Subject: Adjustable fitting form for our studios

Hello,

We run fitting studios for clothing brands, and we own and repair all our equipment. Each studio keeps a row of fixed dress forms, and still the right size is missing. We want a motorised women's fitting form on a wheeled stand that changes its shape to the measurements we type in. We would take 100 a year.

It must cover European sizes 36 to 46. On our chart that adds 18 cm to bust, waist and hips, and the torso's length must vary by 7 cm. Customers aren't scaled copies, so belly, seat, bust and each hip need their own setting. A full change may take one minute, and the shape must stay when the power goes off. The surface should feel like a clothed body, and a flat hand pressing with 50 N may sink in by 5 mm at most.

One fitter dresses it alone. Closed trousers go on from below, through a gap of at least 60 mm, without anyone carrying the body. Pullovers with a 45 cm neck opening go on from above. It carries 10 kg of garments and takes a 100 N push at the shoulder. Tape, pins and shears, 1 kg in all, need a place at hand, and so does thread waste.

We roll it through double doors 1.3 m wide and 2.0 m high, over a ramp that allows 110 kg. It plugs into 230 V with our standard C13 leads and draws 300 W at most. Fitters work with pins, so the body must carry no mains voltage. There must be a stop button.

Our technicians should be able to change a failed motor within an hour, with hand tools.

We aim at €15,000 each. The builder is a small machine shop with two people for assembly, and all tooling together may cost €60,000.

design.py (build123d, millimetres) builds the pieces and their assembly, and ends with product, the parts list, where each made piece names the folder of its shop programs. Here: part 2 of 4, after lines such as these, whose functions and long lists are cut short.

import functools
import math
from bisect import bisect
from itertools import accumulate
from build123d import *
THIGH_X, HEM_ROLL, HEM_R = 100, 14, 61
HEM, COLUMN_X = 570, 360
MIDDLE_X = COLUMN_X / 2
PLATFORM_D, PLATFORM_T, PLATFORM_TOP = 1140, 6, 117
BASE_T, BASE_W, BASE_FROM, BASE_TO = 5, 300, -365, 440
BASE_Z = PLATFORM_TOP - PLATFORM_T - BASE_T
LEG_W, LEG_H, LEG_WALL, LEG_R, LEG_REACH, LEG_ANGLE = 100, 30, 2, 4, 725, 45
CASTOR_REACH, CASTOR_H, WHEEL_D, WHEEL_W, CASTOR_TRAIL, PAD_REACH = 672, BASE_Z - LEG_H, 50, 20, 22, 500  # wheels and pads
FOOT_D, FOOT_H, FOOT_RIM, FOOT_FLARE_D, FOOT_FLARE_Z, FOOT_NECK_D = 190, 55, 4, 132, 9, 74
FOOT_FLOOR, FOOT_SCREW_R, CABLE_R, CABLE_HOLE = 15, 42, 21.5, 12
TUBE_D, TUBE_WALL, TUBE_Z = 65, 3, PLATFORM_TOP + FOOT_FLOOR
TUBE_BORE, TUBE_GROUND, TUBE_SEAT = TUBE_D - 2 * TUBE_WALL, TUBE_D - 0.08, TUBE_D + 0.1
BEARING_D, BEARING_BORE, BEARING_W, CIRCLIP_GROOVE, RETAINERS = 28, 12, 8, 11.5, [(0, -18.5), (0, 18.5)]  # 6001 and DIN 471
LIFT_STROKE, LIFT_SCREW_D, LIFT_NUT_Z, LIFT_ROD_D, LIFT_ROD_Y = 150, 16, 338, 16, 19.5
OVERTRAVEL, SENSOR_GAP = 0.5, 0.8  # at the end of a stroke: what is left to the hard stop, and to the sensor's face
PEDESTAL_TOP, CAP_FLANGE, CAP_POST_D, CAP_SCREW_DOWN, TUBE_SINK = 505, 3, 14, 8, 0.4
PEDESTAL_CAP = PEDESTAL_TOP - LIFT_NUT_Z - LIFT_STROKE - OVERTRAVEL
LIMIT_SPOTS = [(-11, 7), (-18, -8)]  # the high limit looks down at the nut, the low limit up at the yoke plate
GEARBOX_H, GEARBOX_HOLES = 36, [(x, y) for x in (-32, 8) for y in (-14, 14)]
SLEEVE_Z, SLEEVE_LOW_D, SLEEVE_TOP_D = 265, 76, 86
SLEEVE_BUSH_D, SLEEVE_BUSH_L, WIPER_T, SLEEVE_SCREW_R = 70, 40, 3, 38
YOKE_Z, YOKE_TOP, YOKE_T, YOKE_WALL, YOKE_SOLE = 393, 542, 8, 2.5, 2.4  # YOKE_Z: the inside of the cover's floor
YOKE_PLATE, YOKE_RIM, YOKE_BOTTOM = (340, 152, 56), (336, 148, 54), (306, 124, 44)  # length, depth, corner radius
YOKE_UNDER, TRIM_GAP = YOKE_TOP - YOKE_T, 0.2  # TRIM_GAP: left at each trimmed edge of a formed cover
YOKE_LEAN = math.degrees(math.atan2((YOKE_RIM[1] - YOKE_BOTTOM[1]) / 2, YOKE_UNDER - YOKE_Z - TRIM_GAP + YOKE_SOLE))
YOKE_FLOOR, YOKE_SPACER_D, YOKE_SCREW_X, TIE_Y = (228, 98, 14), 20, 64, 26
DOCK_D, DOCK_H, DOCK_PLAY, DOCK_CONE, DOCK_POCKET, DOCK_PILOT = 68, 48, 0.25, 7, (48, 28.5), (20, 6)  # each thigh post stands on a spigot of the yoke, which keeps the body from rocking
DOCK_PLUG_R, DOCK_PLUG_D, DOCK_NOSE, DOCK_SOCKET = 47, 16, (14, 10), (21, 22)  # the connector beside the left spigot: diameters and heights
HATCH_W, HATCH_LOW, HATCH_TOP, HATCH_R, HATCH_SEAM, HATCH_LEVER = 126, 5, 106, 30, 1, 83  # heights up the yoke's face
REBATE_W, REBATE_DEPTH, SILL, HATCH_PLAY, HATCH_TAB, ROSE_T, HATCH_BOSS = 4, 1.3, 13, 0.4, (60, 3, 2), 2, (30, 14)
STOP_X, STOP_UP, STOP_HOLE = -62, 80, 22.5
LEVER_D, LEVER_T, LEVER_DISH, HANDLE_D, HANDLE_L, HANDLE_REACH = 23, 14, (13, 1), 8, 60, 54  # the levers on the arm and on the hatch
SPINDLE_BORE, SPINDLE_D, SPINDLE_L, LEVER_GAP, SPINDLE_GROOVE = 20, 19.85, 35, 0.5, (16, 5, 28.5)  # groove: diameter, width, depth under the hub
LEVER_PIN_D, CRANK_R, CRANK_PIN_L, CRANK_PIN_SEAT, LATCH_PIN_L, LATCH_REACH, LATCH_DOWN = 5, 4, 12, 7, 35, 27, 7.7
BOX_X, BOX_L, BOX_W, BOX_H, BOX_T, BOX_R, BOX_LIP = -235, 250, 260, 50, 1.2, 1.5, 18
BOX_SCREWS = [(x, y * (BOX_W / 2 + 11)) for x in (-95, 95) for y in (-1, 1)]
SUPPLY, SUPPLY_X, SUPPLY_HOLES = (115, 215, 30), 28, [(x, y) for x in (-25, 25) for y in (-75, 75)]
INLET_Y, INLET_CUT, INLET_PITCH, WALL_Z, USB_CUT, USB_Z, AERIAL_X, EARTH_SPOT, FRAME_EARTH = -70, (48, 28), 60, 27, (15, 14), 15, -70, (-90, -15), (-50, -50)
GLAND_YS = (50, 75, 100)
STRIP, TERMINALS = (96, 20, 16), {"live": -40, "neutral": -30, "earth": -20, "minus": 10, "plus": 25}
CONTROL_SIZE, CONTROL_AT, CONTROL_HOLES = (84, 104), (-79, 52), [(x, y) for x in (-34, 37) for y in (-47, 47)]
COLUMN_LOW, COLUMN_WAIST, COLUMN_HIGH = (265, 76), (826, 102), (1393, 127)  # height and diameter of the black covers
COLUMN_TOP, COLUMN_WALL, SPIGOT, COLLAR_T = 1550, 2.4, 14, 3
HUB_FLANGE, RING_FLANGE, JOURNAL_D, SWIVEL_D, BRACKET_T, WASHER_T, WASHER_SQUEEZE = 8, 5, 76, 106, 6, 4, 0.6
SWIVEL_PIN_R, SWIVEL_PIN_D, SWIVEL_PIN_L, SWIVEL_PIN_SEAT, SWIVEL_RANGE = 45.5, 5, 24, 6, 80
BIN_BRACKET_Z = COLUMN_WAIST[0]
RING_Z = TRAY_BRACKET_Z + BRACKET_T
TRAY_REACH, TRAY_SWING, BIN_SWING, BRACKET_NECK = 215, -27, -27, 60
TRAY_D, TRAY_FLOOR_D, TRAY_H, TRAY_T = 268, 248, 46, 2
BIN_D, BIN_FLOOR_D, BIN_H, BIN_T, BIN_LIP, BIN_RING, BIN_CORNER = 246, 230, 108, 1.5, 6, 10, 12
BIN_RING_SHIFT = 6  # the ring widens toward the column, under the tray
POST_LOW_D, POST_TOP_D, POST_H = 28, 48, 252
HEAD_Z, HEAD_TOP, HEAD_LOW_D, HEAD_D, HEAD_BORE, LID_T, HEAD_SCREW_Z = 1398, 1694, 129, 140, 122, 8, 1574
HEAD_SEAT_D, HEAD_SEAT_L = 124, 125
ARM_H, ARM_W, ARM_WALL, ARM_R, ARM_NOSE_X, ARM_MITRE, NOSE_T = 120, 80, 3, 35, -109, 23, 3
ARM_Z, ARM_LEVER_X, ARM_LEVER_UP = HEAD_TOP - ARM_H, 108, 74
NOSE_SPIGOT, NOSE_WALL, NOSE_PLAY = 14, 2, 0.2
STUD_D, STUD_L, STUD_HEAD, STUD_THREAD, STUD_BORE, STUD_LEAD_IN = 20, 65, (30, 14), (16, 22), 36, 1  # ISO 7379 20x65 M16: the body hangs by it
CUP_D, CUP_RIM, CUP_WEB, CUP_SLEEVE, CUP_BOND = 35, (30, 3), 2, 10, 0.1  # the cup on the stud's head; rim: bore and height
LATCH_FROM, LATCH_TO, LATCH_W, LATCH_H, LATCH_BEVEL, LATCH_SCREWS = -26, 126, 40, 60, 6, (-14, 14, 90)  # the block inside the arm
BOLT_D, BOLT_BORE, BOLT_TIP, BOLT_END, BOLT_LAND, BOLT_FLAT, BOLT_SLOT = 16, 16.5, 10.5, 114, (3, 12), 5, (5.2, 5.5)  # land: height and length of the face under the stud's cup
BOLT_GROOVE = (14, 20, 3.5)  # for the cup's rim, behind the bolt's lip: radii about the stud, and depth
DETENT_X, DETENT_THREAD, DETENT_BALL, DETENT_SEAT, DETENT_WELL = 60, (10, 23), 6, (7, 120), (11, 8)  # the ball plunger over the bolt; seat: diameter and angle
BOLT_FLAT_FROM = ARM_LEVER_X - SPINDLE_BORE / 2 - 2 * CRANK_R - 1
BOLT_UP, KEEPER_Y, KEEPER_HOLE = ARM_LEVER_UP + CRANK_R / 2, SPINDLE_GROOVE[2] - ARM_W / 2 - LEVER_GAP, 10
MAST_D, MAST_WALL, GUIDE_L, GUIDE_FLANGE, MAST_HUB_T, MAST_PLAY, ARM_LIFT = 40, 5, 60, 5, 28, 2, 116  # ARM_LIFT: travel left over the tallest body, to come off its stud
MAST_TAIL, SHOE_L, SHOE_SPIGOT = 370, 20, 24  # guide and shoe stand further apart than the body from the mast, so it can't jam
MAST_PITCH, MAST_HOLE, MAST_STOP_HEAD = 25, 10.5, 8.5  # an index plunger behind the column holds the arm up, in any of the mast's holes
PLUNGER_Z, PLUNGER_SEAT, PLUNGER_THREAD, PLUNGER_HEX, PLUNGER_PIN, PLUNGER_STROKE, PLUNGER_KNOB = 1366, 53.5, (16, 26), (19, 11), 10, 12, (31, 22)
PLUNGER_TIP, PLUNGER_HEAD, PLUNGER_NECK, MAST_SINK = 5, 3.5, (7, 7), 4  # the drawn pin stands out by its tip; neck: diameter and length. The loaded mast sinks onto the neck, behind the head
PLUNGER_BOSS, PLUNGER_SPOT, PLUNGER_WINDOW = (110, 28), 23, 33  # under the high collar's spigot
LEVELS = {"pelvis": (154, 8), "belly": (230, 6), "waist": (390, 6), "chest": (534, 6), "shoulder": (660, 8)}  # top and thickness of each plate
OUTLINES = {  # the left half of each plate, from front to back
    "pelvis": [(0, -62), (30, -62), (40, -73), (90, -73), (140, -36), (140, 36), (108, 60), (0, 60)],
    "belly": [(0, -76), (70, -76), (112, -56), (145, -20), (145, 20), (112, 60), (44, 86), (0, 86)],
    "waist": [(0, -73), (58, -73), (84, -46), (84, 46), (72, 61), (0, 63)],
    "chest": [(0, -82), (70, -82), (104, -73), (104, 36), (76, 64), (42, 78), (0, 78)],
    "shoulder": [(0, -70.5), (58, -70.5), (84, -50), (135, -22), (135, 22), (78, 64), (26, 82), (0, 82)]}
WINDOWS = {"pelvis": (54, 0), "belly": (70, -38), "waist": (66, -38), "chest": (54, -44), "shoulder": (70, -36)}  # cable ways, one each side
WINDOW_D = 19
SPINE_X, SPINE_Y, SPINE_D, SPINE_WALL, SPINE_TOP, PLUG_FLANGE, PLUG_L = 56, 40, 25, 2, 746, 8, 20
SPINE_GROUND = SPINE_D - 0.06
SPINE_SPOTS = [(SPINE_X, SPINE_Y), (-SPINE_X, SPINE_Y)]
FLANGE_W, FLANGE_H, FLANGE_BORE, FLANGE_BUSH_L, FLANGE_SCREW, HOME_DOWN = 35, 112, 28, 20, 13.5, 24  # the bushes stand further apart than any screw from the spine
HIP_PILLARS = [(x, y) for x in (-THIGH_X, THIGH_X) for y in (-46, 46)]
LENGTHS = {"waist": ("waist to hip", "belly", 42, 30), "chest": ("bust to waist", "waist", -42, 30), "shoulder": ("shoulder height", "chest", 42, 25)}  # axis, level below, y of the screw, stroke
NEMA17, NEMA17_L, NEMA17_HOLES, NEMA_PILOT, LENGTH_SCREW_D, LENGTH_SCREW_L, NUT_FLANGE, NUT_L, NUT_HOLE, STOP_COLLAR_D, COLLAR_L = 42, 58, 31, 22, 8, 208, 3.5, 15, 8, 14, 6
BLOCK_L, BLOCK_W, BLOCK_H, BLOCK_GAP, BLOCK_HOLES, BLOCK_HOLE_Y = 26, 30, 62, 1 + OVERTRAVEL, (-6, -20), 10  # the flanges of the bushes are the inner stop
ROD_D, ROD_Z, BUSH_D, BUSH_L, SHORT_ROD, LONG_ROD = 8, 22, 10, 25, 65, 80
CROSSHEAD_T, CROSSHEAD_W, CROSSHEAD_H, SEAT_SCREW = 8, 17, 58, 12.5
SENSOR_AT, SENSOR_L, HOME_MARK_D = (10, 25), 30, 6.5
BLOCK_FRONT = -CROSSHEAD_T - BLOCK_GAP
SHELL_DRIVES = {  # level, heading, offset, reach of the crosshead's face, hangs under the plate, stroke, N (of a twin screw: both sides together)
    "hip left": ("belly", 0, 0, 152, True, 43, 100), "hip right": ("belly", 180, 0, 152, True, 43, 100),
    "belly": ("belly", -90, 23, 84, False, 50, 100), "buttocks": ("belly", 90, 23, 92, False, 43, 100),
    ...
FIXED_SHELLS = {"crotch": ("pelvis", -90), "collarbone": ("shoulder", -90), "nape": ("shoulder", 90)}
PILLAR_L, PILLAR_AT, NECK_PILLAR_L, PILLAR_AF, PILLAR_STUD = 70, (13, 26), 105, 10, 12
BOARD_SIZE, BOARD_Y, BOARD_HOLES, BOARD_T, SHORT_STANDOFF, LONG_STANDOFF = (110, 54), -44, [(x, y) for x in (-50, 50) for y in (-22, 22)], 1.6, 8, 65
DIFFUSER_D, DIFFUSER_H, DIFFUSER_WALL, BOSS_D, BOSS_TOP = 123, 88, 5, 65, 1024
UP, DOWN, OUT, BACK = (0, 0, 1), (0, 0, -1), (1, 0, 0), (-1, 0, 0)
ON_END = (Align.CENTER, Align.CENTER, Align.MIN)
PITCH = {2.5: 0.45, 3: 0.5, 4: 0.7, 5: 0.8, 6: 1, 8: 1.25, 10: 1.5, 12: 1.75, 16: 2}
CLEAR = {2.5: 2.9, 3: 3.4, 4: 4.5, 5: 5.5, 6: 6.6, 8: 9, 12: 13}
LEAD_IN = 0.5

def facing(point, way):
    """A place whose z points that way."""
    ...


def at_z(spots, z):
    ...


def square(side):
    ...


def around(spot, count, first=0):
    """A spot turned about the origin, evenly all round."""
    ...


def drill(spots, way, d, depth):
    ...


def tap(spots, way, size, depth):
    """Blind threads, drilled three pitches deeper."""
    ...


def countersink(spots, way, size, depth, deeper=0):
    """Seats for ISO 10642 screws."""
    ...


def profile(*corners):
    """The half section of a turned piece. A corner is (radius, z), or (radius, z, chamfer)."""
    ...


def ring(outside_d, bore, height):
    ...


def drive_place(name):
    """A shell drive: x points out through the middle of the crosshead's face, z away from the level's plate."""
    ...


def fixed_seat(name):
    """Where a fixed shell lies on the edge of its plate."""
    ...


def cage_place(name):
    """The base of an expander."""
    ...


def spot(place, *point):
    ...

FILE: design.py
# ---------------------------------------------------------------- spine and levels
def block_screws(name):
    return [spot(drive_place(name), BLOCK_FRONT + x, BLOCK_HOLE_Y, 0)[:2] for x in BLOCK_HOLES]


def flange_place(level, x):
    """A sliding flange, hanging under its plate, with the sensor's hole outward."""
    return Pos(x, SPINE_Y, LEVELS[level][0] - LEVELS[level][1]) * Rot(0, 0, 0 if x > 0 else 180)


FLANGE_HOLES = [(FLANGE_SCREW, -FLANGE_SCREW), (-FLANGE_SCREW, FLANGE_SCREW)]
NECK_PILLARS = around(PILLAR_AT, 4)


def level_plate(level):
    """Its top is z = 0. It carries the drives of its level, its board, and the nut and motor of the length drives."""
    top, t = LEVELS[level]
    half = [p for p in OUTLINES[level] if p[0]]
    with BuildPart() as plate:
        with BuildSketch() as outline:
            Polygon(*half, *[(-x, y) for x, y in half[::-1]], align=None)
            fillet(outline.vertices(), 6)
        extrude(amount=-t)
        drill([(s * WINDOWS[level][0], WINDOWS[level][1], 0) for s in (-1, 1)], DOWN, WINDOW_D, t)
        drill([(x, BOARD_Y + y, 0) for x, y in BOARD_HOLES], DOWN, 3, t)
        for name, (on, *_, under, _, _) in SHELL_DRIVES.items():
            if on == level:
                countersink(at_z(block_screws(name), 0 if under else -t), DOWN if under else UP, 4, t)
        for name, (on, heading) in FIXED_SHELLS.items():
            if on == level:
                tap([spot(Pos(0, 0, -top) * fixed_seat(name), 0, 0, z) for z in (-SEAT_SCREW, SEAT_SCREW)], (0, -math.copysign(1, heading), 0), 4, 9)
        for upper, (_, lower, y, *_) in LENGTHS.items():
            if lower == level:
                drill([(0, y, 0)], DOWN, NEMA_PILOT + 0.3, t)  # NEMA 17 pilot and holes
                countersink([(u, y + v, 0) for u, v in square(NEMA17_HOLES)], DOWN, 3, t)
            if upper == level:
                drill([(0, y, 0)], DOWN, 10.5, t)
                drill([(0, y + v, 0) for v in (-NUT_HOLE, NUT_HOLE)], DOWN, 3, t)
                countersink([spot(Pos(0, 0, t - top) * flange_place(level, x), *p) for x, _ in SPINE_SPOTS for p in FLANGE_HOLES], DOWN, 4, t)
        if level == "pelvis":
            countersink(at_z(SPINE_SPOTS, -t), UP, 8, t)
            countersink([(*spot(cage_place(n), *p)[:2], 0) for n in ("thigh left", "thigh right") for p in around(PILLAR_AT, 4)], DOWN, 6, t)
            drill(at_z(HIP_PILLARS, 0), DOWN, 6, t)
        else:
            drill(at_z(SPINE_SPOTS, 0), DOWN, SPINE_D + (0.3 if level == "belly" else 1), t)
        if level == "belly":
            countersink(at_z(HIP_PILLARS, 0), DOWN, 6, t)
        if level == "shoulder":
            drill(at_z(NECK_PILLARS, 0), DOWN, 6, t)
    return plate.part


def make_pelvis_plate():
    return level_plate("pelvis")


def make_belly_plate():
    return level_plate("belly")


def make_waist_plate():
    return level_plate("waist")


def make_chest_plate():
    return level_plate("chest")


def make_shoulder_plate():
    return level_plate("shoulder")


SPINE_Z = LEVELS["pelvis"][0] + PLUG_FLANGE


def make_spine_tube():
    """Ground for the bushes. A hole at each level is the mark for its home sensor."""
    with BuildPart() as tube:
        add(ring(SPINE_GROUND, SPINE_D - 2 * SPINE_WALL, SPINE_TOP - SPINE_Z))
        drill([(SPINE_D / 2, 0, LEVELS[level][0] - LEVELS[level][1] - HOME_DOWN - SPINE_Z) for level in LENGTHS], BACK, HOME_MARK_D, SPINE_D / 4)
    return tube.part


def make_spine_plug():
    r, top = SPINE_D / 2 - SPINE_WALL - 0.15, PLUG_FLANGE + PLUG_L
    with BuildPart() as plug:
        revolve(profile((0, 0), (SPINE_D / 2 - 0.05, 0, LEAD_IN), (SPINE_D / 2 - 0.05, PLUG_FLANGE), (r, PLUG_FLANGE), (r, top, 1), (0, top)), Axis.Z)
        tap([(0, 0, 0)], UP, 8, 16)
    return plug.part


def make_sliding_flange():
    with BuildPart() as flange:
        with BuildSketch():
            RectangleRounded(FLANGE_W, FLANGE_W, 3)
        extrude(amount=-FLANGE_H)
        drill([(0, 0, 0)], DOWN, FLANGE_BORE, FLANGE_H)
        tap(at_z(FLANGE_HOLES, 0), DOWN, 4, 10)
        drill([(FLANGE_W / 2, 0, -HOME_DOWN)], BACK, 4, FLANGE_W / 4)
    return flange.part


def bare_board(size, holes):
    with BuildPart() as board:
        with BuildSketch():
            RectangleRounded(*size, 2)
        extrude(amount=BOARD_T)
        drill(at_z(holes, 0), UP, 3.2, BOARD_T)
    return board.part


def make_driver_board():
    return bare_board(BOARD_SIZE, BOARD_HOLES)


def make_controller_board():
    return bare_board(CONTROL_SIZE, CONTROL_HOLES)


# ---------------------------------------------------------------- base
FOOT_SCREWS = around((FOOT_SCREW_R, 0), 4, 45)


def foot_holes(t):
    """Both feet's screws, and the ways for the lift's shaft and cables."""
    drill([(x + u, v, 0) for x in (0, COLUMN_X) for u, v in FOOT_SCREWS], UP, CLEAR[8], t)
    drill([(0, 0, 0)], UP, BEARING_BORE + 4, t)
    drill([(CABLE_R, 0, 0)], UP, CABLE_HOLE + 0.5, t)


def make_platform():
    with BuildPart() as platform:
        with Locations((MIDDLE_X, 0)):
            Cylinder(PLATFORM_D / 2, PLATFORM_T, align=ON_END)
        foot_holes(PLATFORM_T)
    return platform.part


def make_base_plate():
    with BuildPart() as plate:
        with BuildSketch() as outline:
            half = [(BASE_FROM, -BASE_W / 2), (COLUMN_X, -BASE_W / 2), (BASE_TO, -BASE_W / 4)]
            Polygon(*half, *[(x, -y) for x, y in half[::-1]], align=None)
            fillet(outline.vertices(), 10)
        extrude(amount=BASE_T)
        foot_holes(BASE_T)
        drill(at_z(GEARBOX_HOLES + [(BOX_X + x, y) for x, y in (*BOX_SCREWS, FRAME_EARTH)], 0), UP, 4, BASE_T)
    return plate.part


def leg(start, castors):
    with BuildPart() as beam:
        with BuildSketch(Plane.YZ.offset(start)):
            RectangleRounded(LEG_W, LEG_H, LEG_R)
            RectangleRounded(LEG_W - 2 * LEG_WALL, LEG_H - 2 * LEG_WALL, LEG_R - LEG_WALL, mode=Mode.SUBTRACT)
        extrude(amount=LEG_REACH - start)
        drill([(x, 0, -LEG_H / 2) for x in castors], UP, CLEAR[12], LEG_H)
    return beam.part


def make_long_leg():
    return leg(-LEG_REACH, (-CASTOR_REACH, CASTOR_REACH))


def make_short_leg():
    return leg(LEG_W / 2, (CASTOR_REACH,))


def make_crush_sleeve():  # keeps the castor's nut from denting the leg
    return ring(YOKE_SPACER_D, CLEAR[12] + 1, LEG_H - 2 * LEG_WALL)


def make_supply_box():
    """A pan with its floor on z = 0, and a lip on each wall along x."""
    bend, x, y = BOX_T + BOX_R, BOX_L / 2, BOX_W / 2
    with BuildPart() as box:
        for plane, half, lip, length in ((Plane.YZ, y, BOX_LIP, x - bend), (Plane.XZ, x, 0, y - bend)):
            with BuildSketch(plane) as section:
                top = [(half + lip, BOX_H - BOX_T), (half + lip, BOX_H)] if lip else []
                side = [(half, 0), (half, BOX_H - BOX_T if lip else BOX_H - 0.5), *top, (half - BOX_T, BOX_H if lip else BOX_H - 0.5), (half - BOX_T, BOX_T)]
                Polygon(*side, *[(-u, v) for u, v in side[::-1]], align=None)
                corner = lambda u, v: [p for p in section.vertices() if abs(abs(p.X) - u) + abs(p.Y - v) < 0.01]
                fillet(corner(half, 0) + (corner(half - BOX_T, BOX_H) if lip else []), bend)
                fillet(corner(half - BOX_T, BOX_T) + (corner(half, BOX_H - BOX_T) if lip else []), BOX_R)
            extrude(amount=length, both=True)
        drill(at_z(BOX_SCREWS, BOX_H), DOWN, CLEAR[4], BOX_T)
        drill([(SUPPLY_X + u, v, 0) for u, v in SUPPLY_HOLES] + [(*EARTH_SPOT, 0)], UP, CLEAR[4], BOX_T)
        drill([(CONTROL_AT[0] + u, CONTROL_AT[1] + v, 0) for u, v in CONTROL_HOLES], UP, 4.2, BOX_T)
        drill([(x, v, WALL_Z) for v in GLAND_YS], BACK, 12.3, BOX_T)
        drill([(AERIAL_X, y, WALL_Z)], (0, -1, 0), 6.3, BOX_T)
        drill([(-x, INLET_Y + s * INLET_PITCH / 2, WALL_Z) for s in (-1, 1)], OUT, 2.3, BOX_T)
        with BuildSketch(Plane.YZ.offset(-x)):
            with Locations((INLET_Y, WALL_Z)):
                RectangleRounded(*INLET_CUT, 1)  # IEC 60320 C14 module
            with Locations((CONTROL_AT[1], USB_Z)):
                RectangleRounded(*USB_CUT, 1)  # USB type B
        extrude(amount=BOX_T, mode=Mode.SUBTRACT)
        with BuildSketch(Plane.XZ):
            with Locations((SUPPLY_X, BOX_H / 2)):
                with GridLocations(12, 0, 9, 1):
                    SlotOverall(26, 4, rotation=90)  # vents
        extrude(amount=y, both=True, mode=Mode.SUBTRACT)
    return box.part


# ---------------------------------------------------------------- pedestal and yoke
def make_foot():
    socket, seat, r = TUBE_SEAT / 2, FOOT_FLOOR - BEARING_W, BEARING_D / 2 - 0.01  # N7 for the bearing
    with BuildPart() as foot:
        with BuildSketch(Plane.XZ):
            with BuildLine():
                Polyline((FOOT_NECK_D / 2, FOOT_H), (socket + LEAD_IN, FOOT_H), (socket, FOOT_H - LEAD_IN), (socket, FOOT_FLOOR), (r + LEAD_IN, FOOT_FLOOR), (r, FOOT_FLOOR - LEAD_IN),
                         (r, seat), (BEARING_D / 2 - 2, seat), (BEARING_D / 2 - 2, 0), (FOOT_D / 2, 0), (FOOT_D / 2, FOOT_RIM - 1), (FOOT_D / 2 - 1, FOOT_RIM), (FOOT_FLARE_D / 2, FOOT_FLARE_Z))
                RadiusArc((FOOT_FLARE_D / 2, FOOT_FLARE_Z), (FOOT_NECK_D / 2, FOOT_H), 60)
            make_face()
        revolve(axis=Axis.Z)
        tap(at_z(FOOT_SCREWS, 0), UP, 8, 15.5)
        tap(at_z(RETAINERS, FOOT_FLOOR), DOWN, 4, 10.5)
        drill([(CABLE_R, 0, 0)], UP, CABLE_HOLE, FOOT_FLOOR)
    return foot.part


TUBE_SCREWS = at_z(around((1, 0), 4, 45), 0)  # the ways that their heads face


def make_pedestal_tube():
    length = PEDESTAL_TOP - TUBE_Z
    with BuildPart() as tube:
        add(ring(TUBE_GROUND, TUBE_BORE, length))
        for outward in map(Vector, TUBE_SCREWS):
            countersink([outward * TUBE_D / 2 + (0, 0, length - CAP_SCREW_DOWN)], -outward, 4, 2 * TUBE_WALL, TUBE_SINK)
    return tube.part


def make_pedestal_cap():
    """It guides the lift's rods, which keeps the body from turning, and carries both limit sensors. Its underside and its post are the lift's hard stops."""
    r, post = TUBE_BORE / 2 - 0.15, YOKE_UNDER - OVERTRAVEL - PEDESTAL_TOP
    with BuildPart() as cap:
        revolve(profile((0, -PEDESTAL_CAP), (r, -PEDESTAL_CAP, 1), (r, 0), (TUBE_D / 2 - 0.5, 0), (TUBE_D / 2 - 0.5, CAP_FLANGE, 1), (CAP_POST_D / 2, CAP_FLANGE), (CAP_POST_D / 2, post, 1), (0, post)), Axis.Z)
        through = PEDESTAL_CAP + CAP_FLANGE
        drill([(0, y, CAP_FLANGE) for y in (-LIFT_ROD_Y, LIFT_ROD_Y)], DOWN, LIFT_ROD_D + 0.2, through)
        drill([(CABLE_R, 0, CAP_FLANGE)], DOWN, CABLE_HOLE, through)
        drill(at_z(LIMIT_SPOTS, CAP_FLANGE), DOWN, 4, through)
        drill(at_z(LIMIT_SPOTS, -PEDESTAL_CAP), UP, CLEAR[4], through - 8)
        for outward in map(Vector, TUBE_SCREWS):
            tap([outward * r + (0, 0, -CAP_SCREW_DOWN)], -outward, 4, 10.5)
    return cap.part


def make_lift_rod():
    length = YOKE_UNDER - LIFT_NUT_Z
    with BuildPart() as rod:
        Cylinder(LIFT_ROD_D / 2, length, align=ON_END)
        tap([(0, 0, 0)], UP, 8, 16)
        tap([(0, 0, length)], DOWN, 8, 16)
    return rod.part


def make_lift_sleeve():
    top, seat, bore = YOKE_Z - SLEEVE_Z, WIPER_T + 2 * SLEEVE_BUSH_L, TUBE_D / 2 + 0.75
    with BuildPart() as sleeve:
        revolve(profile((SLEEVE_BUSH_D / 2, 0, LEAD_IN), (SLEEVE_LOW_D / 2, 0, LEAD_IN), (SLEEVE_TOP_D / 2, top - 20), (SLEEVE_TOP_D / 2, top, LEAD_IN), (bore, top), (bore, seat), (SLEEVE_BUSH_D / 2, seat)), Axis.Z)
        tap(at_z(around((SLEEVE_SCREW_R, 0), 6, 30), top), DOWN, 5, 13.5)
    return sleeve.part


TIE_SPOTS = [(x * THIGH_X, y * TIE_Y) for x in (-1, 1) for y in (-1, 1)]
YOKE_SCREWS = [(-YOKE_SCREW_X, 0), (YOKE_SCREW_X, 0)]


def make_yoke_floor():
    with BuildPart() as floor:
        with BuildSketch():
            RectangleRounded(*YOKE_FLOOR)
        extrude(amount=YOKE_T)
        drill([(0, 0, 0)], UP, TUBE_D + 1.5, YOKE_T)
        drill(at_z(around((SLEEVE_SCREW_R, 0), 6, 30), 0), UP, CLEAR[5], YOKE_T)
        drill(at_z(TIE_SPOTS, 0), UP, CLEAR[8], YOKE_T)
        drill(at_z(YOKE_SCREWS, 0), UP, 4, YOKE_T)
    return floor.part


def make_yoke_spacer():
    return ring(YOKE_SPACER_D, YOKE_SPACER_D - 10, YOKE_UNDER - YOKE_Z - YOKE_T)


def make_yoke_plate():
    with BuildPart() as plate:
        with BuildSketch():
            RectangleRounded(*YOKE_PLATE)
        extrude(amount=YOKE_T)
        drill(at_z(TIE_SPOTS, 0), UP, CLEAR[8], YOKE_T)
        drill([(s * THIGH_X, 0, 0) for s in (-1, 1)], UP, DOCK_PILOT[0], YOKE_T)
        drill([(THIGH_X + DOCK_PLUG_R, 0, 0)], UP, DOCK_PLUG_D + 0.5, YOKE_T)
        countersink([(0, y, YOKE_T) for y in (-LIFT_ROD_Y, LIFT_ROD_Y)], DOWN, 8, YOKE_T)
    return plate.part


def make_dock_spigot():
    """Its cone finds the thigh post when the yoke comes up under the hanging body. The pocket takes the back of the thigh's motor."""
    r, pilot, pocket, floor = DOCK_D / 2, DOCK_PILOT[0] / 2 - 0.15, DOCK_POCKET[0] / 2, DOCK_H - DOCK_POCKET[1]
    with BuildPart() as spigot:
        revolve(profile((0, -DOCK_PILOT[1]), (pilot, -DOCK_PILOT[1], 1), (pilot, 0), (r, 0, LEAD_IN), (r, DOCK_H, DOCK_CONE), (pocket, DOCK_H, 1), (pocket, floor), (0, floor)), Axis.Z)
        tap([(0, y, 0) for y in (-TIE_Y, TIE_Y)], UP, 8, 13)
    return spigot.part


def yoke_body(less, past=0):
    """The yoke's cover as a solid, with the inside of its floor at z = 0."""
    height = YOKE_UNDER - YOKE_Z - TRIM_GAP
    with BuildPart() as body:
        for z in (0 if less else -YOKE_SOLE, height + past):
            length, depth, radius = (a + (b - a) * (z + YOKE_SOLE) / (height + YOKE_SOLE) for a, b in zip(YOKE_BOTTOM, YOKE_RIM))
            with BuildSketch(Plane.XY.offset(z)):
                RectangleRounded(length - 2 * less, depth - 2 * less, radius - less)
        loft(ruled=True)
        fillet(body.edges().group_by(Axis.Z)[0], 8 - less)
    return body.part


def yoke_face(side):
    """The cover's front (-1) or back (1) as a place at its lower edge: y up the face, z out of it."""
    return Rot(0, 0, 90 + 90 * side) * Pos(0, -YOKE_BOTTOM[1] / 2, -YOKE_SOLE) * Rot(90 + YOKE_LEAN, 0, 0)


def hatch_outline(less, low):
    """The arch of the hatch's seam, with so much taken off, down to a height."""
    with BuildSketch(mode=Mode.PRIVATE) as outline:
        with Locations((0, low)):
            Rectangle(HATCH_W - 2 * less, HATCH_TOP - less - low, align=(Align.CENTER, Align.MIN))
        fillet(outline.vertices().group_by(Axis.Y)[-1], HATCH_R - less)
        fillet(outline.vertices().group_by(Axis.Y)[0], REBATE_W)
    return outline.sketch


def make_yoke_cover():
    """The hatch is let into a rebate round the window in its front."""
    front, back = Plane(yoke_face(-1)), Plane(yoke_face(1))
    with BuildPart() as cover:
        add(yoke_body(0))
        add(yoke_body(YOKE_WALL, 1), mode=Mode.SUBTRACT)
        for d, spots in ((SLEEVE_TOP_D + 1, [(0, 0)]), (15, TIE_SPOTS), (CLEAR[4], YOKE_SCREWS)):
            drill(at_z(spots, 0), DOWN, d, YOKE_SOLE)
        for less, low, depth in ((0, -REBATE_W, REBATE_DEPTH), (REBATE_W, SILL, 2 * YOKE_WALL)):
            with BuildSketch(front.offset(1)):
                add(hatch_outline(less, low))
            extrude(amount=-1 - depth, mode=Mode.SUBTRACT)
        drill([back.from_local_coords((STOP_X, STOP_UP, 1))], -back.z_dir, STOP_HOLE, 5)  # 22 mm pilot device
    return cover.part


def make_hatch():
    """Its face, z = 0, is flush with the yoke's. A tab hooks behind the sill, and the lever's pin turns through half a circle in the slot of the boss."""
    inside, (tab_w, hook, tab_t), slot = YOKE_WALL - 0.1, HATCH_TAB, LEVER_PIN_D + 0.6
    with BuildPart() as hatch:
        for less, low, depth in ((HATCH_SEAM, HATCH_LOW, REBATE_DEPTH), (REBATE_W + HATCH_PLAY, SILL + HATCH_PLAY, inside)):
            with BuildSketch():
                add(hatch_outline(less, low))
            extrude(amount=-depth)
        with BuildSketch(Plane.YZ):
            root, behind = SILL + HATCH_PLAY, YOKE_WALL + HATCH_PLAY
            Polygon((root, -inside), (root, -behind), (SILL - hook, -behind), (SILL - hook, -behind - tab_t), (root + hook, -behind - tab_t), (root + 2 * hook, -inside), align=None)
        extrude(amount=tab_w / 2, both=True)
        with Locations((0, HATCH_LEVER, 0)):
            stack((LEVER_D, 0, ROSE_T), (HATCH_BOSS[0], -HATCH_BOSS[1], -inside))
        drill([(0, HATCH_LEVER, ROSE_T)], DOWN, SPINDLE_BORE + 0.3, ROSE_T + HATCH_BOSS[1])
        with Locations((-LEVER_PIN_D / 2 - 0.1, HATCH_LEVER, ROSE_T + LEVER_GAP - LATCH_DOWN)):
            Box(LATCH_REACH + LEVER_PIN_D, HATCH_BOSS[0] + 2, slot, align=(Align.MIN, Align.CENTER, Align.CENTER), mode=Mode.SUBTRACT)
    return hatch.part


def spindle_blank():
    r, (dish, dish_depth) = SPINDLE_D / 2, LEVER_DISH
    with BuildPart() as blank:
        revolve(profile((0, -SPINDLE_L), (r, -SPINDLE_L, LEAD_IN), (r, 0), (LEVER_D / 2, 0, LEAD_IN), (LEVER_D / 2, LEVER_T, 1.5), (dish / 2, LEVER_T), (dish / 2, LEVER_T - dish_depth), (0, LEVER_T - dish_depth)), Axis.Z)
    return blank.part


def make_lever_spindle():
    """Its hub stands on z = 0, and its handle points along x. On the arm it takes a crank pin and is kept by its groove; on the hatch it takes a latch pin."""
    r, (groove, width, down) = SPINDLE_D / 2, SPINDLE_GROOVE
    with BuildPart() as spindle:
        add(spindle_blank())
        with Locations((0, 0, -down - width / 2)):
            add(ring(LEVER_D, groove, width), mode=Mode.SUBTRACT)
        drill([(LEVER_D / 2, 0, LEVER_T / 2)], BACK, HANDLE_D, LEVER_D / 2 + HANDLE_L - HANDLE_REACH)
        drill([(0, -r, -LATCH_DOWN)], (0, 1, 0), LEVER_PIN_D, SPINDLE_D)
        drill([(CRANK_R, 0, -SPINDLE_L)], UP, LEVER_PIN_D, CRANK_PIN_SEAT)
    return spindle.part


# ---------------------------------------------------------------- column, trays and overhead arm
LOWER_COVER = (COLUMN_LOW, (COLUMN_WAIST[0] - HUB_FLANGE, COLUMN_WAIST[1]))
UPPER_COVER = ((RING_Z + RING_FLANGE, COLUMN_WAIST[1] + 1), COLUMN_HIGH)


def make_column_tube():
    length = COLUMN_TOP - TUBE_Z
    with BuildPart() as tube:
        add(ring(TUBE_D, TUBE_BORE, length))
        for s in (-1, 1):
            drill([(s * TUBE_D / 2, 0, length - CAP_SCREW_DOWN)], (-s, 0, 0), CLEAR[4], 2 * TUBE_WALL)
        drill([(0, TUBE_D / 2, PLUNGER_Z - TUBE_Z)], (0, -1, 0), PLUNGER_THREAD[0] + 0.5, 2 * TUBE_WALL)
    return tube.part

def column_cover(low, high):
    """Half of a tapered cover, on the +y side."""
    with BuildPart() as cover:
        top = high[0] - low[0] - TRIM_GAP
        revolve(profile((low[1] / 2 - COLUMN_WALL, TRIM_GAP), (low[1] / 2, TRIM_GAP), (high[1] / 2, top), (high[1] / 2 - COLUMN_WALL, top)), Axis.Z, 180)
        split(bisect_by=Plane((0, TRIM_GAP / 2, 0), z_dir=(0, 1, 0)))
    return cover.part


def make_lower_column_cover():
    return column_cover(*LOWER_COVER)


def make_upper_column_cover():
    return column_cover(*UPPER_COVER)


def make_upper_column_back_cover():
    with BuildPart() as cover:
        add(column_cover(*UPPER_COVER))
        drill([(0, 0, PLUNGER_Z - UPPER_COVER[0][0])], (0, 1, 0), PLUNGER_WINDOW, COLUMN_HIGH[1])
    return cover.part


def spigot_r(cover, upper_end):
    """The radius of a spigot that is stuck into one end of a cover."""
    (z0, d0), (z1, d1) = cover
    return round((d1 - (d1 - d0) * SPIGOT / (z1 - z0) if upper_end else d0) / 2 - COLUMN_WALL - 0.1, 1)


def collar(flange_d, flange_t, spigot):
    with BuildPart() as part:
        revolve(profile((TUBE_SEAT / 2, 0, LEAD_IN), (flange_d / 2, 0, LEAD_IN), (flange_d / 2, flange_t), (spigot, flange_t), (spigot, flange_t + SPIGOT, LEAD_IN), (TUBE_SEAT / 2, flange_t + SPIGOT, LEAD_IN)), Axis.Z)
    return part.part


def make_low_collar():
    return collar(COLUMN_LOW[1], COLLAR_T, spigot_r(LOWER_COVER, False))


def make_high_collar():
    """Upside down. The boss beyond its spigot carries the index plunger."""
    r, boss, end = spigot_r(UPPER_COVER, True), PLUNGER_BOSS[0] / 2, COLLAR_T + SPIGOT + PLUNGER_BOSS[1]
    with BuildPart() as part:
        revolve(profile((TUBE_SEAT / 2, 0, LEAD_IN), (COLUMN_HIGH[1] / 2, 0, LEAD_IN), (COLUMN_HIGH[1] / 2, COLLAR_T), (r, COLLAR_T), (r, COLLAR_T + SPIGOT, LEAD_IN), (boss, COLLAR_T + SPIGOT),
                        (boss, end, LEAD_IN), (TUBE_SEAT / 2, end, LEAD_IN)), Axis.Z)
        mouth = (0, -boss, COLUMN_HIGH[0] + COLLAR_T - PLUNGER_Z)
        drill([mouth], (0, 1, 0), PLUNGER_SPOT, boss - PLUNGER_SEAT)
        drill([mouth], (0, 1, 0), PLUNGER_THREAD[0], boss)
    return part.part


def make_swivel_hub():
    """Both brackets turn on its journal. Its flange's top is z = 0."""
    low, top, r = -HUB_FLANGE - SPIGOT, RING_Z - BIN_BRACKET_Z, spigot_r(LOWER_COVER, True)
    with BuildPart() as hub:
        revolve(profile((TUBE_SEAT / 2, low, LEAD_IN), (r, low, LEAD_IN), (r, -HUB_FLANGE), (COLUMN_WAIST[1] / 2, -HUB_FLANGE), (COLUMN_WAIST[1] / 2, 0), (JOURNAL_D / 2 - 0.05, 0), (JOURNAL_D / 2 - 0.05, top, LEAD_IN), (TUBE_SEAT / 2, top, LEAD_IN)), Axis.Z)
        drill([(-SWIVEL_PIN_R, 0, 0)], DOWN, SWIVEL_PIN_D, SWIVEL_PIN_SEAT)
        drill([(0, r, low + SPIGOT / 2)], (0, -1, 0), 6, r - TUBE_D / 2 + 1)
    return hub.part


def make_swivel_ring():
    """It squeezes the friction washer, and takes the upper end of the stop pin."""
    r = spigot_r(UPPER_COVER, False)
    with BuildPart() as part:
        add(collar(UPPER_COVER[0][1], RING_FLANGE, r))
        drill([(-SWIVEL_PIN_R, 0, 0)], UP, SWIVEL_PIN_D + 0.1, RING_FLANGE - 1.5)
        drill([(0, r, RING_FLANGE + SPIGOT / 2)], (0, -1, 0), 6, r - TUBE_D / 2 + 1)
    return part.part


def make_friction_washer():
    with BuildPart() as washer:
        add(ring(SWIVEL_D - 2, JOURNAL_D + 0.5, WASHER_T))
        drill([(-SWIVEL_PIN_R, 0, 0)], UP, SWIVEL_PIN_D + 0.4, WASHER_T)
    return washer.part


def bracket(end_d, hole_d, shift=0):
    """An eye on the column's hub, with a slot for the stop pin, a neck, and a round end."""
    with BuildPart() as part:
        with BuildSketch() as outline:
            Circle(SWIVEL_D / 2)
            Rectangle(TRAY_REACH, BRACKET_NECK, align=(Align.MIN, Align.CENTER))
            with Locations((TRAY_REACH - shift, 0)):
                Circle(end_d / 2 + shift)
            fillet([v for v in outline.vertices() if abs(abs(v.Y) - BRACKET_NECK / 2) < 0.01], 10)
            Circle(JOURNAL_D / 2 + 0.1, mode=Mode.SUBTRACT)
            with Locations((TRAY_REACH, 0)):
                Circle(hole_d / 2, mode=Mode.SUBTRACT)
            SlotArc(Edge.make_circle(SWIVEL_PIN_R, start_angle=180 - SWIVEL_RANGE + 0.3, end_angle=180 + SWIVEL_RANGE - 0.3), SWIVEL_PIN_D + 0.5, mode=Mode.SUBTRACT)
        extrude(amount=BRACKET_T)
    return part.part


def make_bin_bracket():
    return bracket(BIN_D + 2 * BIN_RING, BIN_D + 2 * BIN_T, BIN_RING_SHIFT)


def make_tray_bracket():
    with BuildPart() as part:
        add(bracket(2 * BRACKET_NECK, CLEAR[8]))
        countersink([(TRAY_REACH, 0, 0)], UP, 8, BRACKET_T)
    return part.part


def dish_line(floor_d, top_d, height, corner, lip, t):
    """The inside of a spun dish, from its axis outward."""
    corners = [(0, t), (floor_d / 2 - t, t), (top_d / 2 - t, height)] + [(top_d / 2 + lip, height)] * bool(lip)
    line = Wire.make_polygon(corners, close=False)
    for corner_at, radius in zip(corners[1:-1], (corner, 2 * t)):
        line = line.fillet_2d(radius, [v for v in line.vertices() if math.dist((v.X, v.Y), corner_at) < 0.01])
    return line


def dish(floor_d, top_d, height, corner, lip, t):
    lean = (top_d - floor_d) / 2 / height
    outer = [(0, 0), (floor_d / 2 - lean * t, 0)] + ([(top_d / 2 - lean * t, height - t), (top_d / 2 + lip, height - t), (top_d / 2 + lip, height)] if lip else [(top_d / 2, height - lean * t)])
    inner = [(top_d / 2 - t, height), (floor_d / 2 - t, t), (0, t)]
    with BuildPart() as part:
        with BuildSketch(Plane.XZ) as section:
            Polygon(*outer, *inner, align=None)
            for corner_at, radius in [(outer[1], corner + t), (inner[1], corner)] + [(outer[2], t), (inner[0], 2 * t)] * bool(lip):
                fillet([v for v in section.vertices() if math.dist((v.X, v.Y), corner_at) < 0.01], radius)
        revolve(axis=Axis.Z)
    return part.part


TRAY, BIN = (TRAY_FLOOR_D, TRAY_D, TRAY_H, 4, 0, TRAY_T), (BIN_FLOOR_D, BIN_D, BIN_H, BIN_CORNER, BIN_LIP, BIN_T)


def make_tray():
    with BuildPart() as tray:
        add(dish(*TRAY))
        drill([(0, 0, 0)], UP, CLEAR[8], TRAY_T)
    return tray.part


def make_bin():
    return dish(*BIN)


def make_tray_post():
    with BuildPart() as post:
        revolve(profile((0, 0), (POST_LOW_D / 2, 0), (POST_LOW_D / 2, TRAY_H / 2), (POST_TOP_D / 2, POST_H - 8), (POST_TOP_D / 2, POST_H, 1.5), (0, POST_H)), Axis.Z)
        tap([(0, 0, 0)], UP, 8, 20)
    return post.part


def make_column_head():
    top, r = HEAD_TOP - HEAD_Z, HEAD_D / 2
    with BuildPart() as head:
        revolve(profile((HEAD_BORE / 2, 0), (HEAD_LOW_D / 2, 0, LEAD_IN), (r, HEAD_SCREW_Z - HEAD_Z - 8), (r, top),
                        (HEAD_SEAT_D / 2, top, LEAD_IN), (HEAD_SEAT_D / 2, top - HEAD_SEAT_L), (HEAD_BORE / 2, top - HEAD_SEAT_L)), Axis.Z)
        drill([(r, 0, HEAD_SCREW_Z - HEAD_Z)], BACK, CLEAR[8], r - HEAD_BORE / 2 + 1)
    return head.part


def make_head_lid():
    r, spigot = HEAD_D / 2, HEAD_SEAT_D / 2 - 0.1
    with BuildPart() as lid:
        revolve(profile((0, 0), (MAST_D / 2 + 0.1, 0), (MAST_D / 2 + 0.1, -6, LEAD_IN), (spigot, -6, LEAD_IN), (spigot, 0), (r, 0), (r, LID_T), (0, LID_T)), Axis.Z)
        fillet(lid.edges().group_by(Axis.Z)[-1], LID_T - 2)
    return lid.part


def make_arm():
    """A box section with its underside on z = 0: mitred at the nose, coped to the head, and open underneath for the boss."""
    with BuildPart() as arm:
        with BuildSketch(Plane.YZ.offset(ARM_NOSE_X - ARM_H)):
            with Locations((0, ARM_H / 2)):
                RectangleRounded(ARM_W, ARM_H, ARM_R)
                RectangleRounded(ARM_W - 2 * ARM_WALL, ARM_H - 2 * ARM_WALL, ARM_R - ARM_WALL, mode=Mode.SUBTRACT)
        extrude(amount=COLUMN_X - ARM_NOSE_X + ARM_H - ARM_W / 2)
        split(bisect_by=Plane(NOSE_PLACE), keep=Keep.BOTTOM)
        drill([(COLUMN_X, 0, 0)], UP, HEAD_D + 0.2, ARM_H)
        drill([(0, 0, 0)], UP, BOSS_D + 2, ARM_R + 2)
        countersink([(x, 0, ARM_H) for x in LATCH_SCREWS], DOWN, 4, ARM_WALL)
        drill([(ARM_LEVER_X, -ARM_W / 2, ARM_LEVER_UP)], (0, 1, 0), SPINDLE_BORE + 0.5, 2 * ARM_WALL)
        drill([(ARM_LEVER_X, KEEPER_Y, 0)], UP, KEEPER_HOLE, ARM_R)  # for the key of the spindle's keeper screw
    return arm.part


NOSE_PLACE = Pos(ARM_NOSE_X, 0, ARM_H / 2) * Rot(0, -90 - ARM_MITRE, 0)


def make_arm_nose():
    """A plate on the mitre, with a spigot that goes into the arm."""
    mitre = Plane(NOSE_PLACE)
    with BuildPart() as nose:
        with BuildSketch(Plane.YZ.offset(ARM_NOSE_X - ARM_H)):
            with Locations((0, ARM_H / 2)):
                for less, mode in ((ARM_WALL + NOSE_PLAY, Mode.ADD), (ARM_WALL + NOSE_PLAY + NOSE_WALL, Mode.SUBTRACT)):
                    RectangleRounded(ARM_W - 2 * less, ARM_H - 2 * less, ARM_R - less, mode=mode)
        extrude(amount=2 * ARM_H)
        split(bisect_by=mitre, keep=Keep.BOTTOM)
        split(bisect_by=mitre.offset(-NOSE_SPIGOT))
        with BuildSketch(mitre):
            RectangleRounded(round(ARM_H / math.cos(math.radians(ARM_MITRE))), ARM_W, ARM_R + 1.5)
        extrude(amount=NOSE_T)
    return nose.part


LATCH_TOP = ARM_H - ARM_WALL
LATCH_SECTION = [(s * y, z) for s in (1, -1) for y, z in [(LATCH_W / 2, LATCH_TOP - LATCH_H), (LATCH_W / 2, LATCH_TOP - LATCH_BEVEL), (ARM_W / 2 - ARM_R, LATCH_TOP)][::s]]
STUD_TOP = HEM + BOSS_TOP + STUD_L + STUD_HEAD[1] - ARM_Z
DETENT_Z = BOLT_UP + BOLT_BORE / 2
DETENT_DEPTH = DETENT_SEAT[0] / 2 / math.tan(math.radians(DETENT_SEAT[1] / 2))
DETENT_BALL_Z = BOLT_UP + BOLT_D / 2 - DETENT_DEPTH + DETENT_BALL / 2 / math.sin(math.radians(DETENT_SEAT[1] / 2))


def make_stud_cup():
    """The stud's head lies on its web, at z = 0. The web lands on the bolt's lip, and the rim then stands behind that lip."""
    r, rim, low = CUP_D / 2, CUP_RIM[0] / 2, -CUP_WEB - CUP_RIM[1]
    shank, head = STUD_D / 2 + CUP_BOND, STUD_HEAD[0] / 2 + CUP_BOND
    with BuildPart() as cup:
        revolve(profile((shank, -CUP_WEB), (rim, -CUP_WEB), (rim, low, LEAD_IN), (r, low, LEAD_IN), (r, CUP_SLEEVE, 1.5), (head, CUP_SLEEVE, LEAD_IN), (head, 0), (shank, 0, LEAD_IN)), Axis.Z)
    return cup.part


def make_latch_block():
    """It hangs under the arm's top wall, and carries the arm on the head of the hanger stud. It guides the bolt that goes under that head, and the lever's spindle."""
    low = LATCH_TOP - LATCH_H
    with BuildPart() as block:
        with BuildSketch(Plane.YZ.offset(LATCH_FROM)):
            Polygon(*LATCH_SECTION, align=None)
        extrude(amount=LATCH_TO - LATCH_FROM)
        drill([(0, 0, low)], UP, STUD_BORE, STUD_TOP - low)
        with Locations((0, 0, low)):
            Cone(STUD_BORE / 2 + STUD_LEAD_IN, STUD_BORE / 2, STUD_LEAD_IN, align=ON_END, mode=Mode.SUBTRACT)
        drill([(LATCH_TO, 0, BOLT_UP)], BACK, BOLT_BORE, LATCH_TO)
        drill([(ARM_LEVER_X, -LATCH_W / 2, ARM_LEVER_UP)], (0, 1, 0), SPINDLE_BORE, LATCH_W / 2 - BOLT_FLAT)
        drill([(ARM_LEVER_X, KEEPER_Y, low)], UP, 4, ARM_LEVER_UP - low)
        tap([(x, 0, LATCH_TOP) for x in LATCH_SCREWS], DOWN, 4, 12.5)
        drill([(DETENT_X, 0, LATCH_TOP)], DOWN, *DETENT_WELL)
        drill([(DETENT_X, 0, LATCH_TOP)], DOWN, DETENT_THREAD[0], LATCH_TOP - BOLT_UP)
    return block.part


def make_hanger_bolt():
    """Shot, along x. The crank pin runs in the slot across its flat; the slot's end stops the lever both ways.
    The groove in its land leaves a square-backed lip at the tip. The detent has a seat for each end of the throw."""
    land, (width, depth), (lip, behind, sunk_by) = BOLT_LAND, BOLT_SLOT, BOLT_GROOVE
    with BuildPart() as bolt:
        with Locations(facing((BOLT_TIP, 0, 0), OUT)):
            Cylinder(BOLT_D / 2, BOLT_END - BOLT_TIP, align=ON_END)
        with Locations((BOLT_TIP, 0, land[0])):
            Box(land[1], BOLT_D, BOLT_D, align=(Align.MIN, Align.CENTER, Align.MIN), mode=Mode.SUBTRACT)
        with BuildSketch(Plane.XY.offset(land[0])):
            Circle(behind)
            Circle(lip, mode=Mode.SUBTRACT)
        extrude(amount=-sunk_by, mode=Mode.SUBTRACT)
        with Locations(*[facing((DETENT_X - back, 0, BOLT_D / 2), DOWN) for back in (0, 2 * CRANK_R)]):
            Cone(DETENT_SEAT[0] / 2, 0, DETENT_DEPTH, align=ON_END, mode=Mode.SUBTRACT)
        with Locations((BOLT_FLAT_FROM, -BOLT_FLAT, 0)):
            Box(BOLT_END - BOLT_FLAT_FROM, BOLT_D, BOLT_D, align=(Align.MIN, Align.MAX, Align.CENTER), mode=Mode.SUBTRACT)
        with BuildSketch(Plane.XZ.offset(BOLT_FLAT)):
            with Locations((ARM_LEVER_X - CRANK_R, ARM_LEVER_UP - BOLT_UP + BOLT_D / 2)):
                SlotCenterToCenter(BOLT_D, width, rotation=90)
        extrude(amount=-depth, mode=Mode.SUBTRACT)
    return bolt.part


# Dressing. The lift raises body and arm, the plunger is let into the mast, and the lift goes down again.
# With the arm's lever shut, the body stays hanging, 94 clear of the spigots, and trousers go on; its screws keep its shape without power.
# The loaded mast sinks onto the plunger's neck, so that its knob can't be drawn until the yoke has lifted the arm again.
# As it settles onto the bolt, the cup's rim sinks behind the bolt's lip: the lever won't open until the yoke has lifted the body again.
# With the lever open, the body goes down with the yoke, and tops go on over the cap. With the plunger drawn, the arm also lifts by hand and swings aside.
ARM_TRAVEL = LIFT_STROKE + sum(axis[3] for axis in LENGTHS.values()) + ARM_LIFT
MAST_STOP_Z = COLUMN_TOP - GUIDE_L - ARM_TRAVEL - MAST_PLAY - MAST_STOP_HEAD / 2
MAST_Z = round(MAST_STOP_Z) - MAST_TAIL
MAST_HUB_Z = COLUMN_TOP + GUIDE_FLANGE + MAST_PLAY


def make_mast():
    with BuildPart() as mast:
        add(ring(MAST_D, MAST_D - 2 * MAST_WALL, HEAD_TOP - MAST_Z))
        drill([(MAST_D / 2, 0, SHOE_SPIGOT / 2)], BACK, CLEAR[4], 2 * MAST_WALL)
        drill([(0, -MAST_D / 2, MAST_STOP_Z - MAST_Z)], (0, 1, 0), 5, 2 * MAST_WALL)
        for d, higher in ((MAST_HOLE, 0), (PLUNGER_NECK[0] + 0.2, MAST_SINK)):  # keyholes, narrow at the top
            drill([(0, MAST_D / 2, PLUNGER_Z - rise + higher - MAST_Z) for rise in range(0, ARM_TRAVEL, MAST_PITCH)], (0, -1, 0), d, 2 * MAST_WALL)
    return mast.part


def make_mast_shoe():
    """It is plugged into the mast's lower end, and slides in the column's bore."""
    r, spigot = TUBE_BORE / 2 - 0.3, MAST_D / 2 - MAST_WALL - 0.15
    with BuildPart() as shoe:
        revolve(profile((0, -SHOE_L), (r, -SHOE_L, 1.5), (r, 0, 1.5), (spigot, 0), (spigot, SHOE_SPIGOT, 1), (0, SHOE_SPIGOT)), Axis.Z)
        tap([(spigot, 0, SHOE_SPIGOT / 2)], BACK, 4, 12.5)
    return shoe.part


def make_mast_guide():
    r, bore = TUBE_BORE / 2 - 0.15, MAST_D / 2 + 0.15
    with BuildPart() as guide:
        revolve(profile((bore, -GUIDE_L, LEAD_IN), (r, -GUIDE_L, 1), (r, 0), (TUBE_D / 2, 0), (TUBE_D / 2, GUIDE_FLANGE, LEAD_IN), (bore, GUIDE_FLANGE, LEAD_IN)), Axis.Z)
        for s in (-1, 1):
            drill([(s * r, 0, -CAP_SCREW_DOWN)], (-s, 0, 0), 4, r - bore + 1)
    return guide.part


def make_mast_hub():
    """It is bonded onto the mast."""
    r, neck, bore, shoulder = HEAD_SEAT_D / 2 - 0.1, HEAD_BORE / 2 - 1, MAST_D / 2 + 0.05, HEAD_TOP - HEAD_SEAT_L - MAST_HUB_Z
    with BuildPart() as hub:
        revolve(profile((bore, 0, LEAD_IN), (neck, 0, 1), (neck, shoulder), (r, shoulder), (r, MAST_HUB_T, 1), (bore, MAST_HUB_T, LEAD_IN)), Axis.Z)
        tap([(r, 0, HEAD_SCREW_Z - MAST_HUB_Z)], BACK, 8, 16)
    return hub.part


# ---------------------------------------------------------------- bought parts
SCREW_HEADS = {"ISO4762": {2.5: (4.5, 2.5), 3: (5.5, 3), 4: (7, 4), 5: (8.5, 5), 6: (10, 6), 8: (13, 8)}, "ISO7380": {4: (7.6, 2.2), 8: (14, 4.4)}, "ISO7045": {3: (5.6, 2.4)}, "TAPPING": {2.9: (5.5, 2.4)}}


def stack(*rounds):
    """Cylinders on the z axis: diameter, from, to."""
    for d, low, high in rounds:
        with Locations((0, 0, low)):
            Cylinder(d / 2, high - low, align=ON_END)


def screw_sizes(name):
    kind, size = name.split()
    return kind, *(float(v) for v in size.lstrip("M").split("x"))


def screw(name):
    kind, d, length = screw_sizes(name)
    r, top = d / 2, 0
    if kind == "ISO10642":
        head = [(r, -0.62 * d), (1.12 * d, 0)]
    elif kind == "ISO4026":
        head = [(r, 0)]
    else:
        across, top = SCREW_HEADS[kind][d]
        head = [(r, 0), (across / 2, 0), *([(across / 2, top)] if kind == "ISO4762" else [(across / 2, 0.3 * top), (0.3 * across, top)])]
    with BuildPart() as part:
        revolve(profile((0, -length), (r, -length, 0.1 * d), *head, (0, top)), Axis.Z)
        with BuildSketch(Plane.XY.offset(top)):
            RegularPolygon(0.3 * d, 6, major_radius=False)
        extrude(amount=-0.4 * d, mode=Mode.SUBTRACT)
    return part.part


def hex_part(across, height, rounds=(), holes=()):
    """A hexagon standing on z = 0, with round lengths added, and holes: diameter, from, to."""
    with BuildPart() as part:
        with BuildSketch():
            RegularPolygon(across / 2, 6, major_radius=False)
        extrude(amount=height)
        stack(*rounds)
        for d, low, high in holes:
            drill([(0, 0, low)], UP, d, high - low)
    return part.part


def round_part(*rounds, holes=()):
    with BuildPart() as part:
        stack(*rounds)
        for d, low, high in holes:
            drill([(0, 0, low)], UP, d, high - low)
    return part.part


def standoff(size, across, length, stud):
    return hex_part(across, length, [(size, -stud, 0)], [(size, length - min(2.2 * size, length - 1), length)])


def stepper(side, length, pitch, size, bore):
    """Its face is z = 0. The encoder is at its back, with the socket toward +x."""
    with BuildPart() as motor:
        with BuildSketch() as outline:
            Rectangle(side, side)
            chamfer(outline.vertices(), side / 20)
        extrude(amount=-length + 10)
        stack((NEMA_PILOT, 0, 2), (side - 2, -length, -length + 10))
        with Locations((side / 2 - 3, 0, -length + 5)):
            Box(6, 12, 8)
        drill([(0, 0, 2)], DOWN, bore + 0.06, length + 2)
        drill(at_z(square(pitch), 0), DOWN, size, 5)
    return motor.part


def shoulder_screw(d, length, thread, head):
    """ISO 7379. Its shoulder is z = 0; thread and head: diameter and length."""
    with BuildPart() as rod:
        stack((thread[0], 0, thread[1]), (d - 0.03, -length, 0), (head[0], -length - head[1], -length))
        with BuildSketch(Plane.XY.offset(-length - head[1])):
            RegularPolygon(d / 4, 6, major_radius=False)
        extrude(amount=0.6 * head[1], mode=Mode.SUBTRACT)
    return rod.part


def pushrod(length):
    """Its head is the drive's outer stop."""
    return shoulder_screw(ROD_D, length, (6, 11), (13, 5.5))


def plunger_pin():
    """Drawn back, on its rest."""
    knob, tip, (neck, length) = PLUNGER_HEX[1] + PLUNGER_STROKE, -PLUNGER_THREAD[1] - PLUNGER_TIP, PLUNGER_NECK
    head = tip + PLUNGER_HEAD
    with BuildPart() as pin:
        revolve(profile((0, tip), (PLUNGER_PIN / 2, tip, 1), (PLUNGER_PIN / 2, head), (neck / 2, head), (neck / 2, head + length), (PLUNGER_PIN / 2, head + length), (PLUNGER_PIN / 2, knob), (PLUNGER_HEX[0] / 2, knob), (PLUNGER_HEX[0] / 2, knob + PLUNGER_KNOB[1] / 2),
                        (PLUNGER_KNOB[0] / 2, knob + 0.7 * PLUNGER_KNOB[1]), (PLUNGER_KNOB[0] / 2, knob + PLUNGER_KNOB[1], 3), (0, knob + PLUNGER_KNOB[1])), Axis.Z)
    return pin.part


def detent_body():
    """Its nose is z = 0, and its hexagon socket is on top."""
    size, length = DETENT_THREAD
    with BuildPart() as body:
        revolve(profile((0, 0), (size / 2, 0, 1), (size / 2, length), (0, length)), Axis.Z)
        drill([(0, 0, 0)], UP, DETENT_BALL + 0.06, length / 2)
        with BuildSketch(Plane.XY.offset(length)):
            RegularPolygon(size / 4, 6, major_radius=False)
        extrude(amount=-0.4 * size, mode=Mode.SUBTRACT)
    return body.part


def dowel(d, length, **more):
    return {"bought": f"ISO2338 {d}x{length}", **more}, lambda: round_part((d, 0, length))


def shaft_collar():
    with BuildPart() as part:
        add(ring(STOP_COLLAR_D, LENGTH_SCREW_D, COLLAR_L))
        drill([(0, 0, COLLAR_L / 2)], OUT, 3, STOP_COLLAR_D)
    return part.part


def length_nut():
    with BuildPart() as nut:
        stack((22, -NUT_FLANGE, 0), (10.2, 0, NUT_L - NUT_FLANGE))
        drill([(0, 0, -NUT_FLANGE)], UP, LENGTH_SCREW_D + 0.06, NUT_L)
        drill([(0, y, 0) for y in (-NUT_HOLE, NUT_HOLE)], DOWN, CLEAR[3], NUT_FLANGE)
    return nut.part


def flatted(d, low, high):
    """A D-shaped shaft or socket."""
    with BuildPart() as shaft:
        stack((d, low, high))
        split(bisect_by=Plane.YZ.offset(d / 2 - 1), keep=Keep.BOTTOM)
    return shaft.part


def gearmotor():
    """Its face is z = 0 and its shaft the z axis; the motor lies along -x."""
    with BuildPart() as motor:
        with Locations((-11, 0, -GEARBOX_H / 2)):
            Box(58, 40, GEARBOX_H)
        with Locations(facing((-40, 0, -GEARBOX_H / 2), BACK)):
            Cylinder(15.5, 62, align=ON_END)
        drill([(0, 0, 0)], DOWN, 8.06, GEARBOX_H - 4)
        drill(at_z(GEARBOX_HOLES, 0), DOWN, CLEAR[4], GEARBOX_H)
    return motor.part


def gearmotor_shaft():
    with BuildPart() as shaft:
        stack((8, -GEARBOX_H + 4.1, 1))
        add(flatted(8, 1, 16))
    return shaft.part


def lift_screw():
    """Its shoulder, z = 0, stands on the bearing, and a circlip under the bearing keeps it there."""
    end = BASE_Z + 2 - TUBE_Z
    with BuildPart() as part:
        stack((LIFT_SCREW_D, 0, LIFT_NUT_Z + LIFT_STROKE - 2 - TUBE_Z), (BEARING_BORE, -BEARING_W, 0), (CIRCLIP_GROOVE, end, 0), (BEARING_BORE, end, -BEARING_W - 1.1))
        add(flatted(8.04, end, end + 15), mode=Mode.SUBTRACT)
    return part.part


def circlip():
    with BuildPart() as clip:
        add(ring(16, CIRCLIP_GROOVE, 1))
        Box(BEARING_BORE, 2, 2, align=(Align.MIN, Align.CENTER, Align.CENTER), mode=Mode.SUBTRACT)
    return clip.part


def lift_nut():
    with BuildPart() as nut:
        with BuildSketch():
            SlotOverall(2 * LIFT_ROD_Y + LIFT_ROD_D, 28, rotation=90)
        extrude(amount=-8)
        stack((24, -33, -8))
        drill([(0, 0, 0)], DOWN, LIFT_SCREW_D + 0.1, 33)
        drill([(0, y, 0) for y in (-LIFT_ROD_Y, LIFT_ROD_Y)], DOWN, CLEAR[8], 8)
    return nut.part


def castor_fork():
    """Its top is z = 0, with the stem above."""
    axle = WHEEL_D / 2 - CASTOR_H
    with BuildPart() as fork:
        with BuildSketch(Plane.XZ):
            Polygon((-20, -14), (24, -14), (CASTOR_TRAIL + 9, axle - 8), (CASTOR_TRAIL - 9, axle - 8), align=None)
        extrude(amount=WHEEL_W / 2 + 3.5, both=True)
        with Locations((0, 0, -17)):
            Box(4 * WHEEL_D, WHEEL_W + 1, CASTOR_H, align=(Align.CENTER, Align.CENTER, Align.MAX), mode=Mode.SUBTRACT)
        stack((46, -14, 0), (12, 0, LEG_H + 12))
        with Locations(facing((CASTOR_TRAIL, 0, axle), (0, 1, 0))):
            Cylinder(4, WHEEL_W + 10)
    return fork.part


def block(*sizes, holes=()):
    """Boxes that stand on one another's z: length, width, from, to. Holes: spots, way, diameter, depth."""
    with BuildPart() as part:
        for length, width, low, high in sizes:
            with Locations((0, 0, low)):
                Box(length, width, high - low, align=ON_END)
        for hole in holes:
            drill(*hole)
    return part.part


def power_supply():
    """Its terminal strip is the step at the -y end."""
    with BuildPart() as supply:
        Box(*SUPPLY, align=ON_END)
        with Locations((0, (STRIP[1] - SUPPLY[1]) / 2, STRIP[2])):
            Box(*STRIP[:2], SUPPLY[2], align=ON_END, mode=Mode.SUBTRACT)
        drill(at_z(SUPPLY_HOLES, 0), UP, 4, 6)
    return supply.part


def cap_nut():
    with BuildPart() as nut:
        add(hex_part(18, 9.6, [(17.1, 9.6, 24)], [(12, 0, 14.4)]))
        fillet(nut.edges().group_by(Axis.Z)[-1], 8.2)
    return nut.part


def leg_cap():
    with BuildPart() as cap:
        for less, amount in ((0, 3), (LEG_WALL, -14)):
            with BuildSketch():
                RectangleRounded(LEG_W - 2 * less, LEG_H - 2 * less, LEG_R - less)
            extrude(amount=amount)
    return cap.part


def male(d, low, high, pitch=None):
    return {"male": True, "d": d, "pitch": pitch or PITCH[d], "from": [0, 0, high], "to": [0, 0, low]}
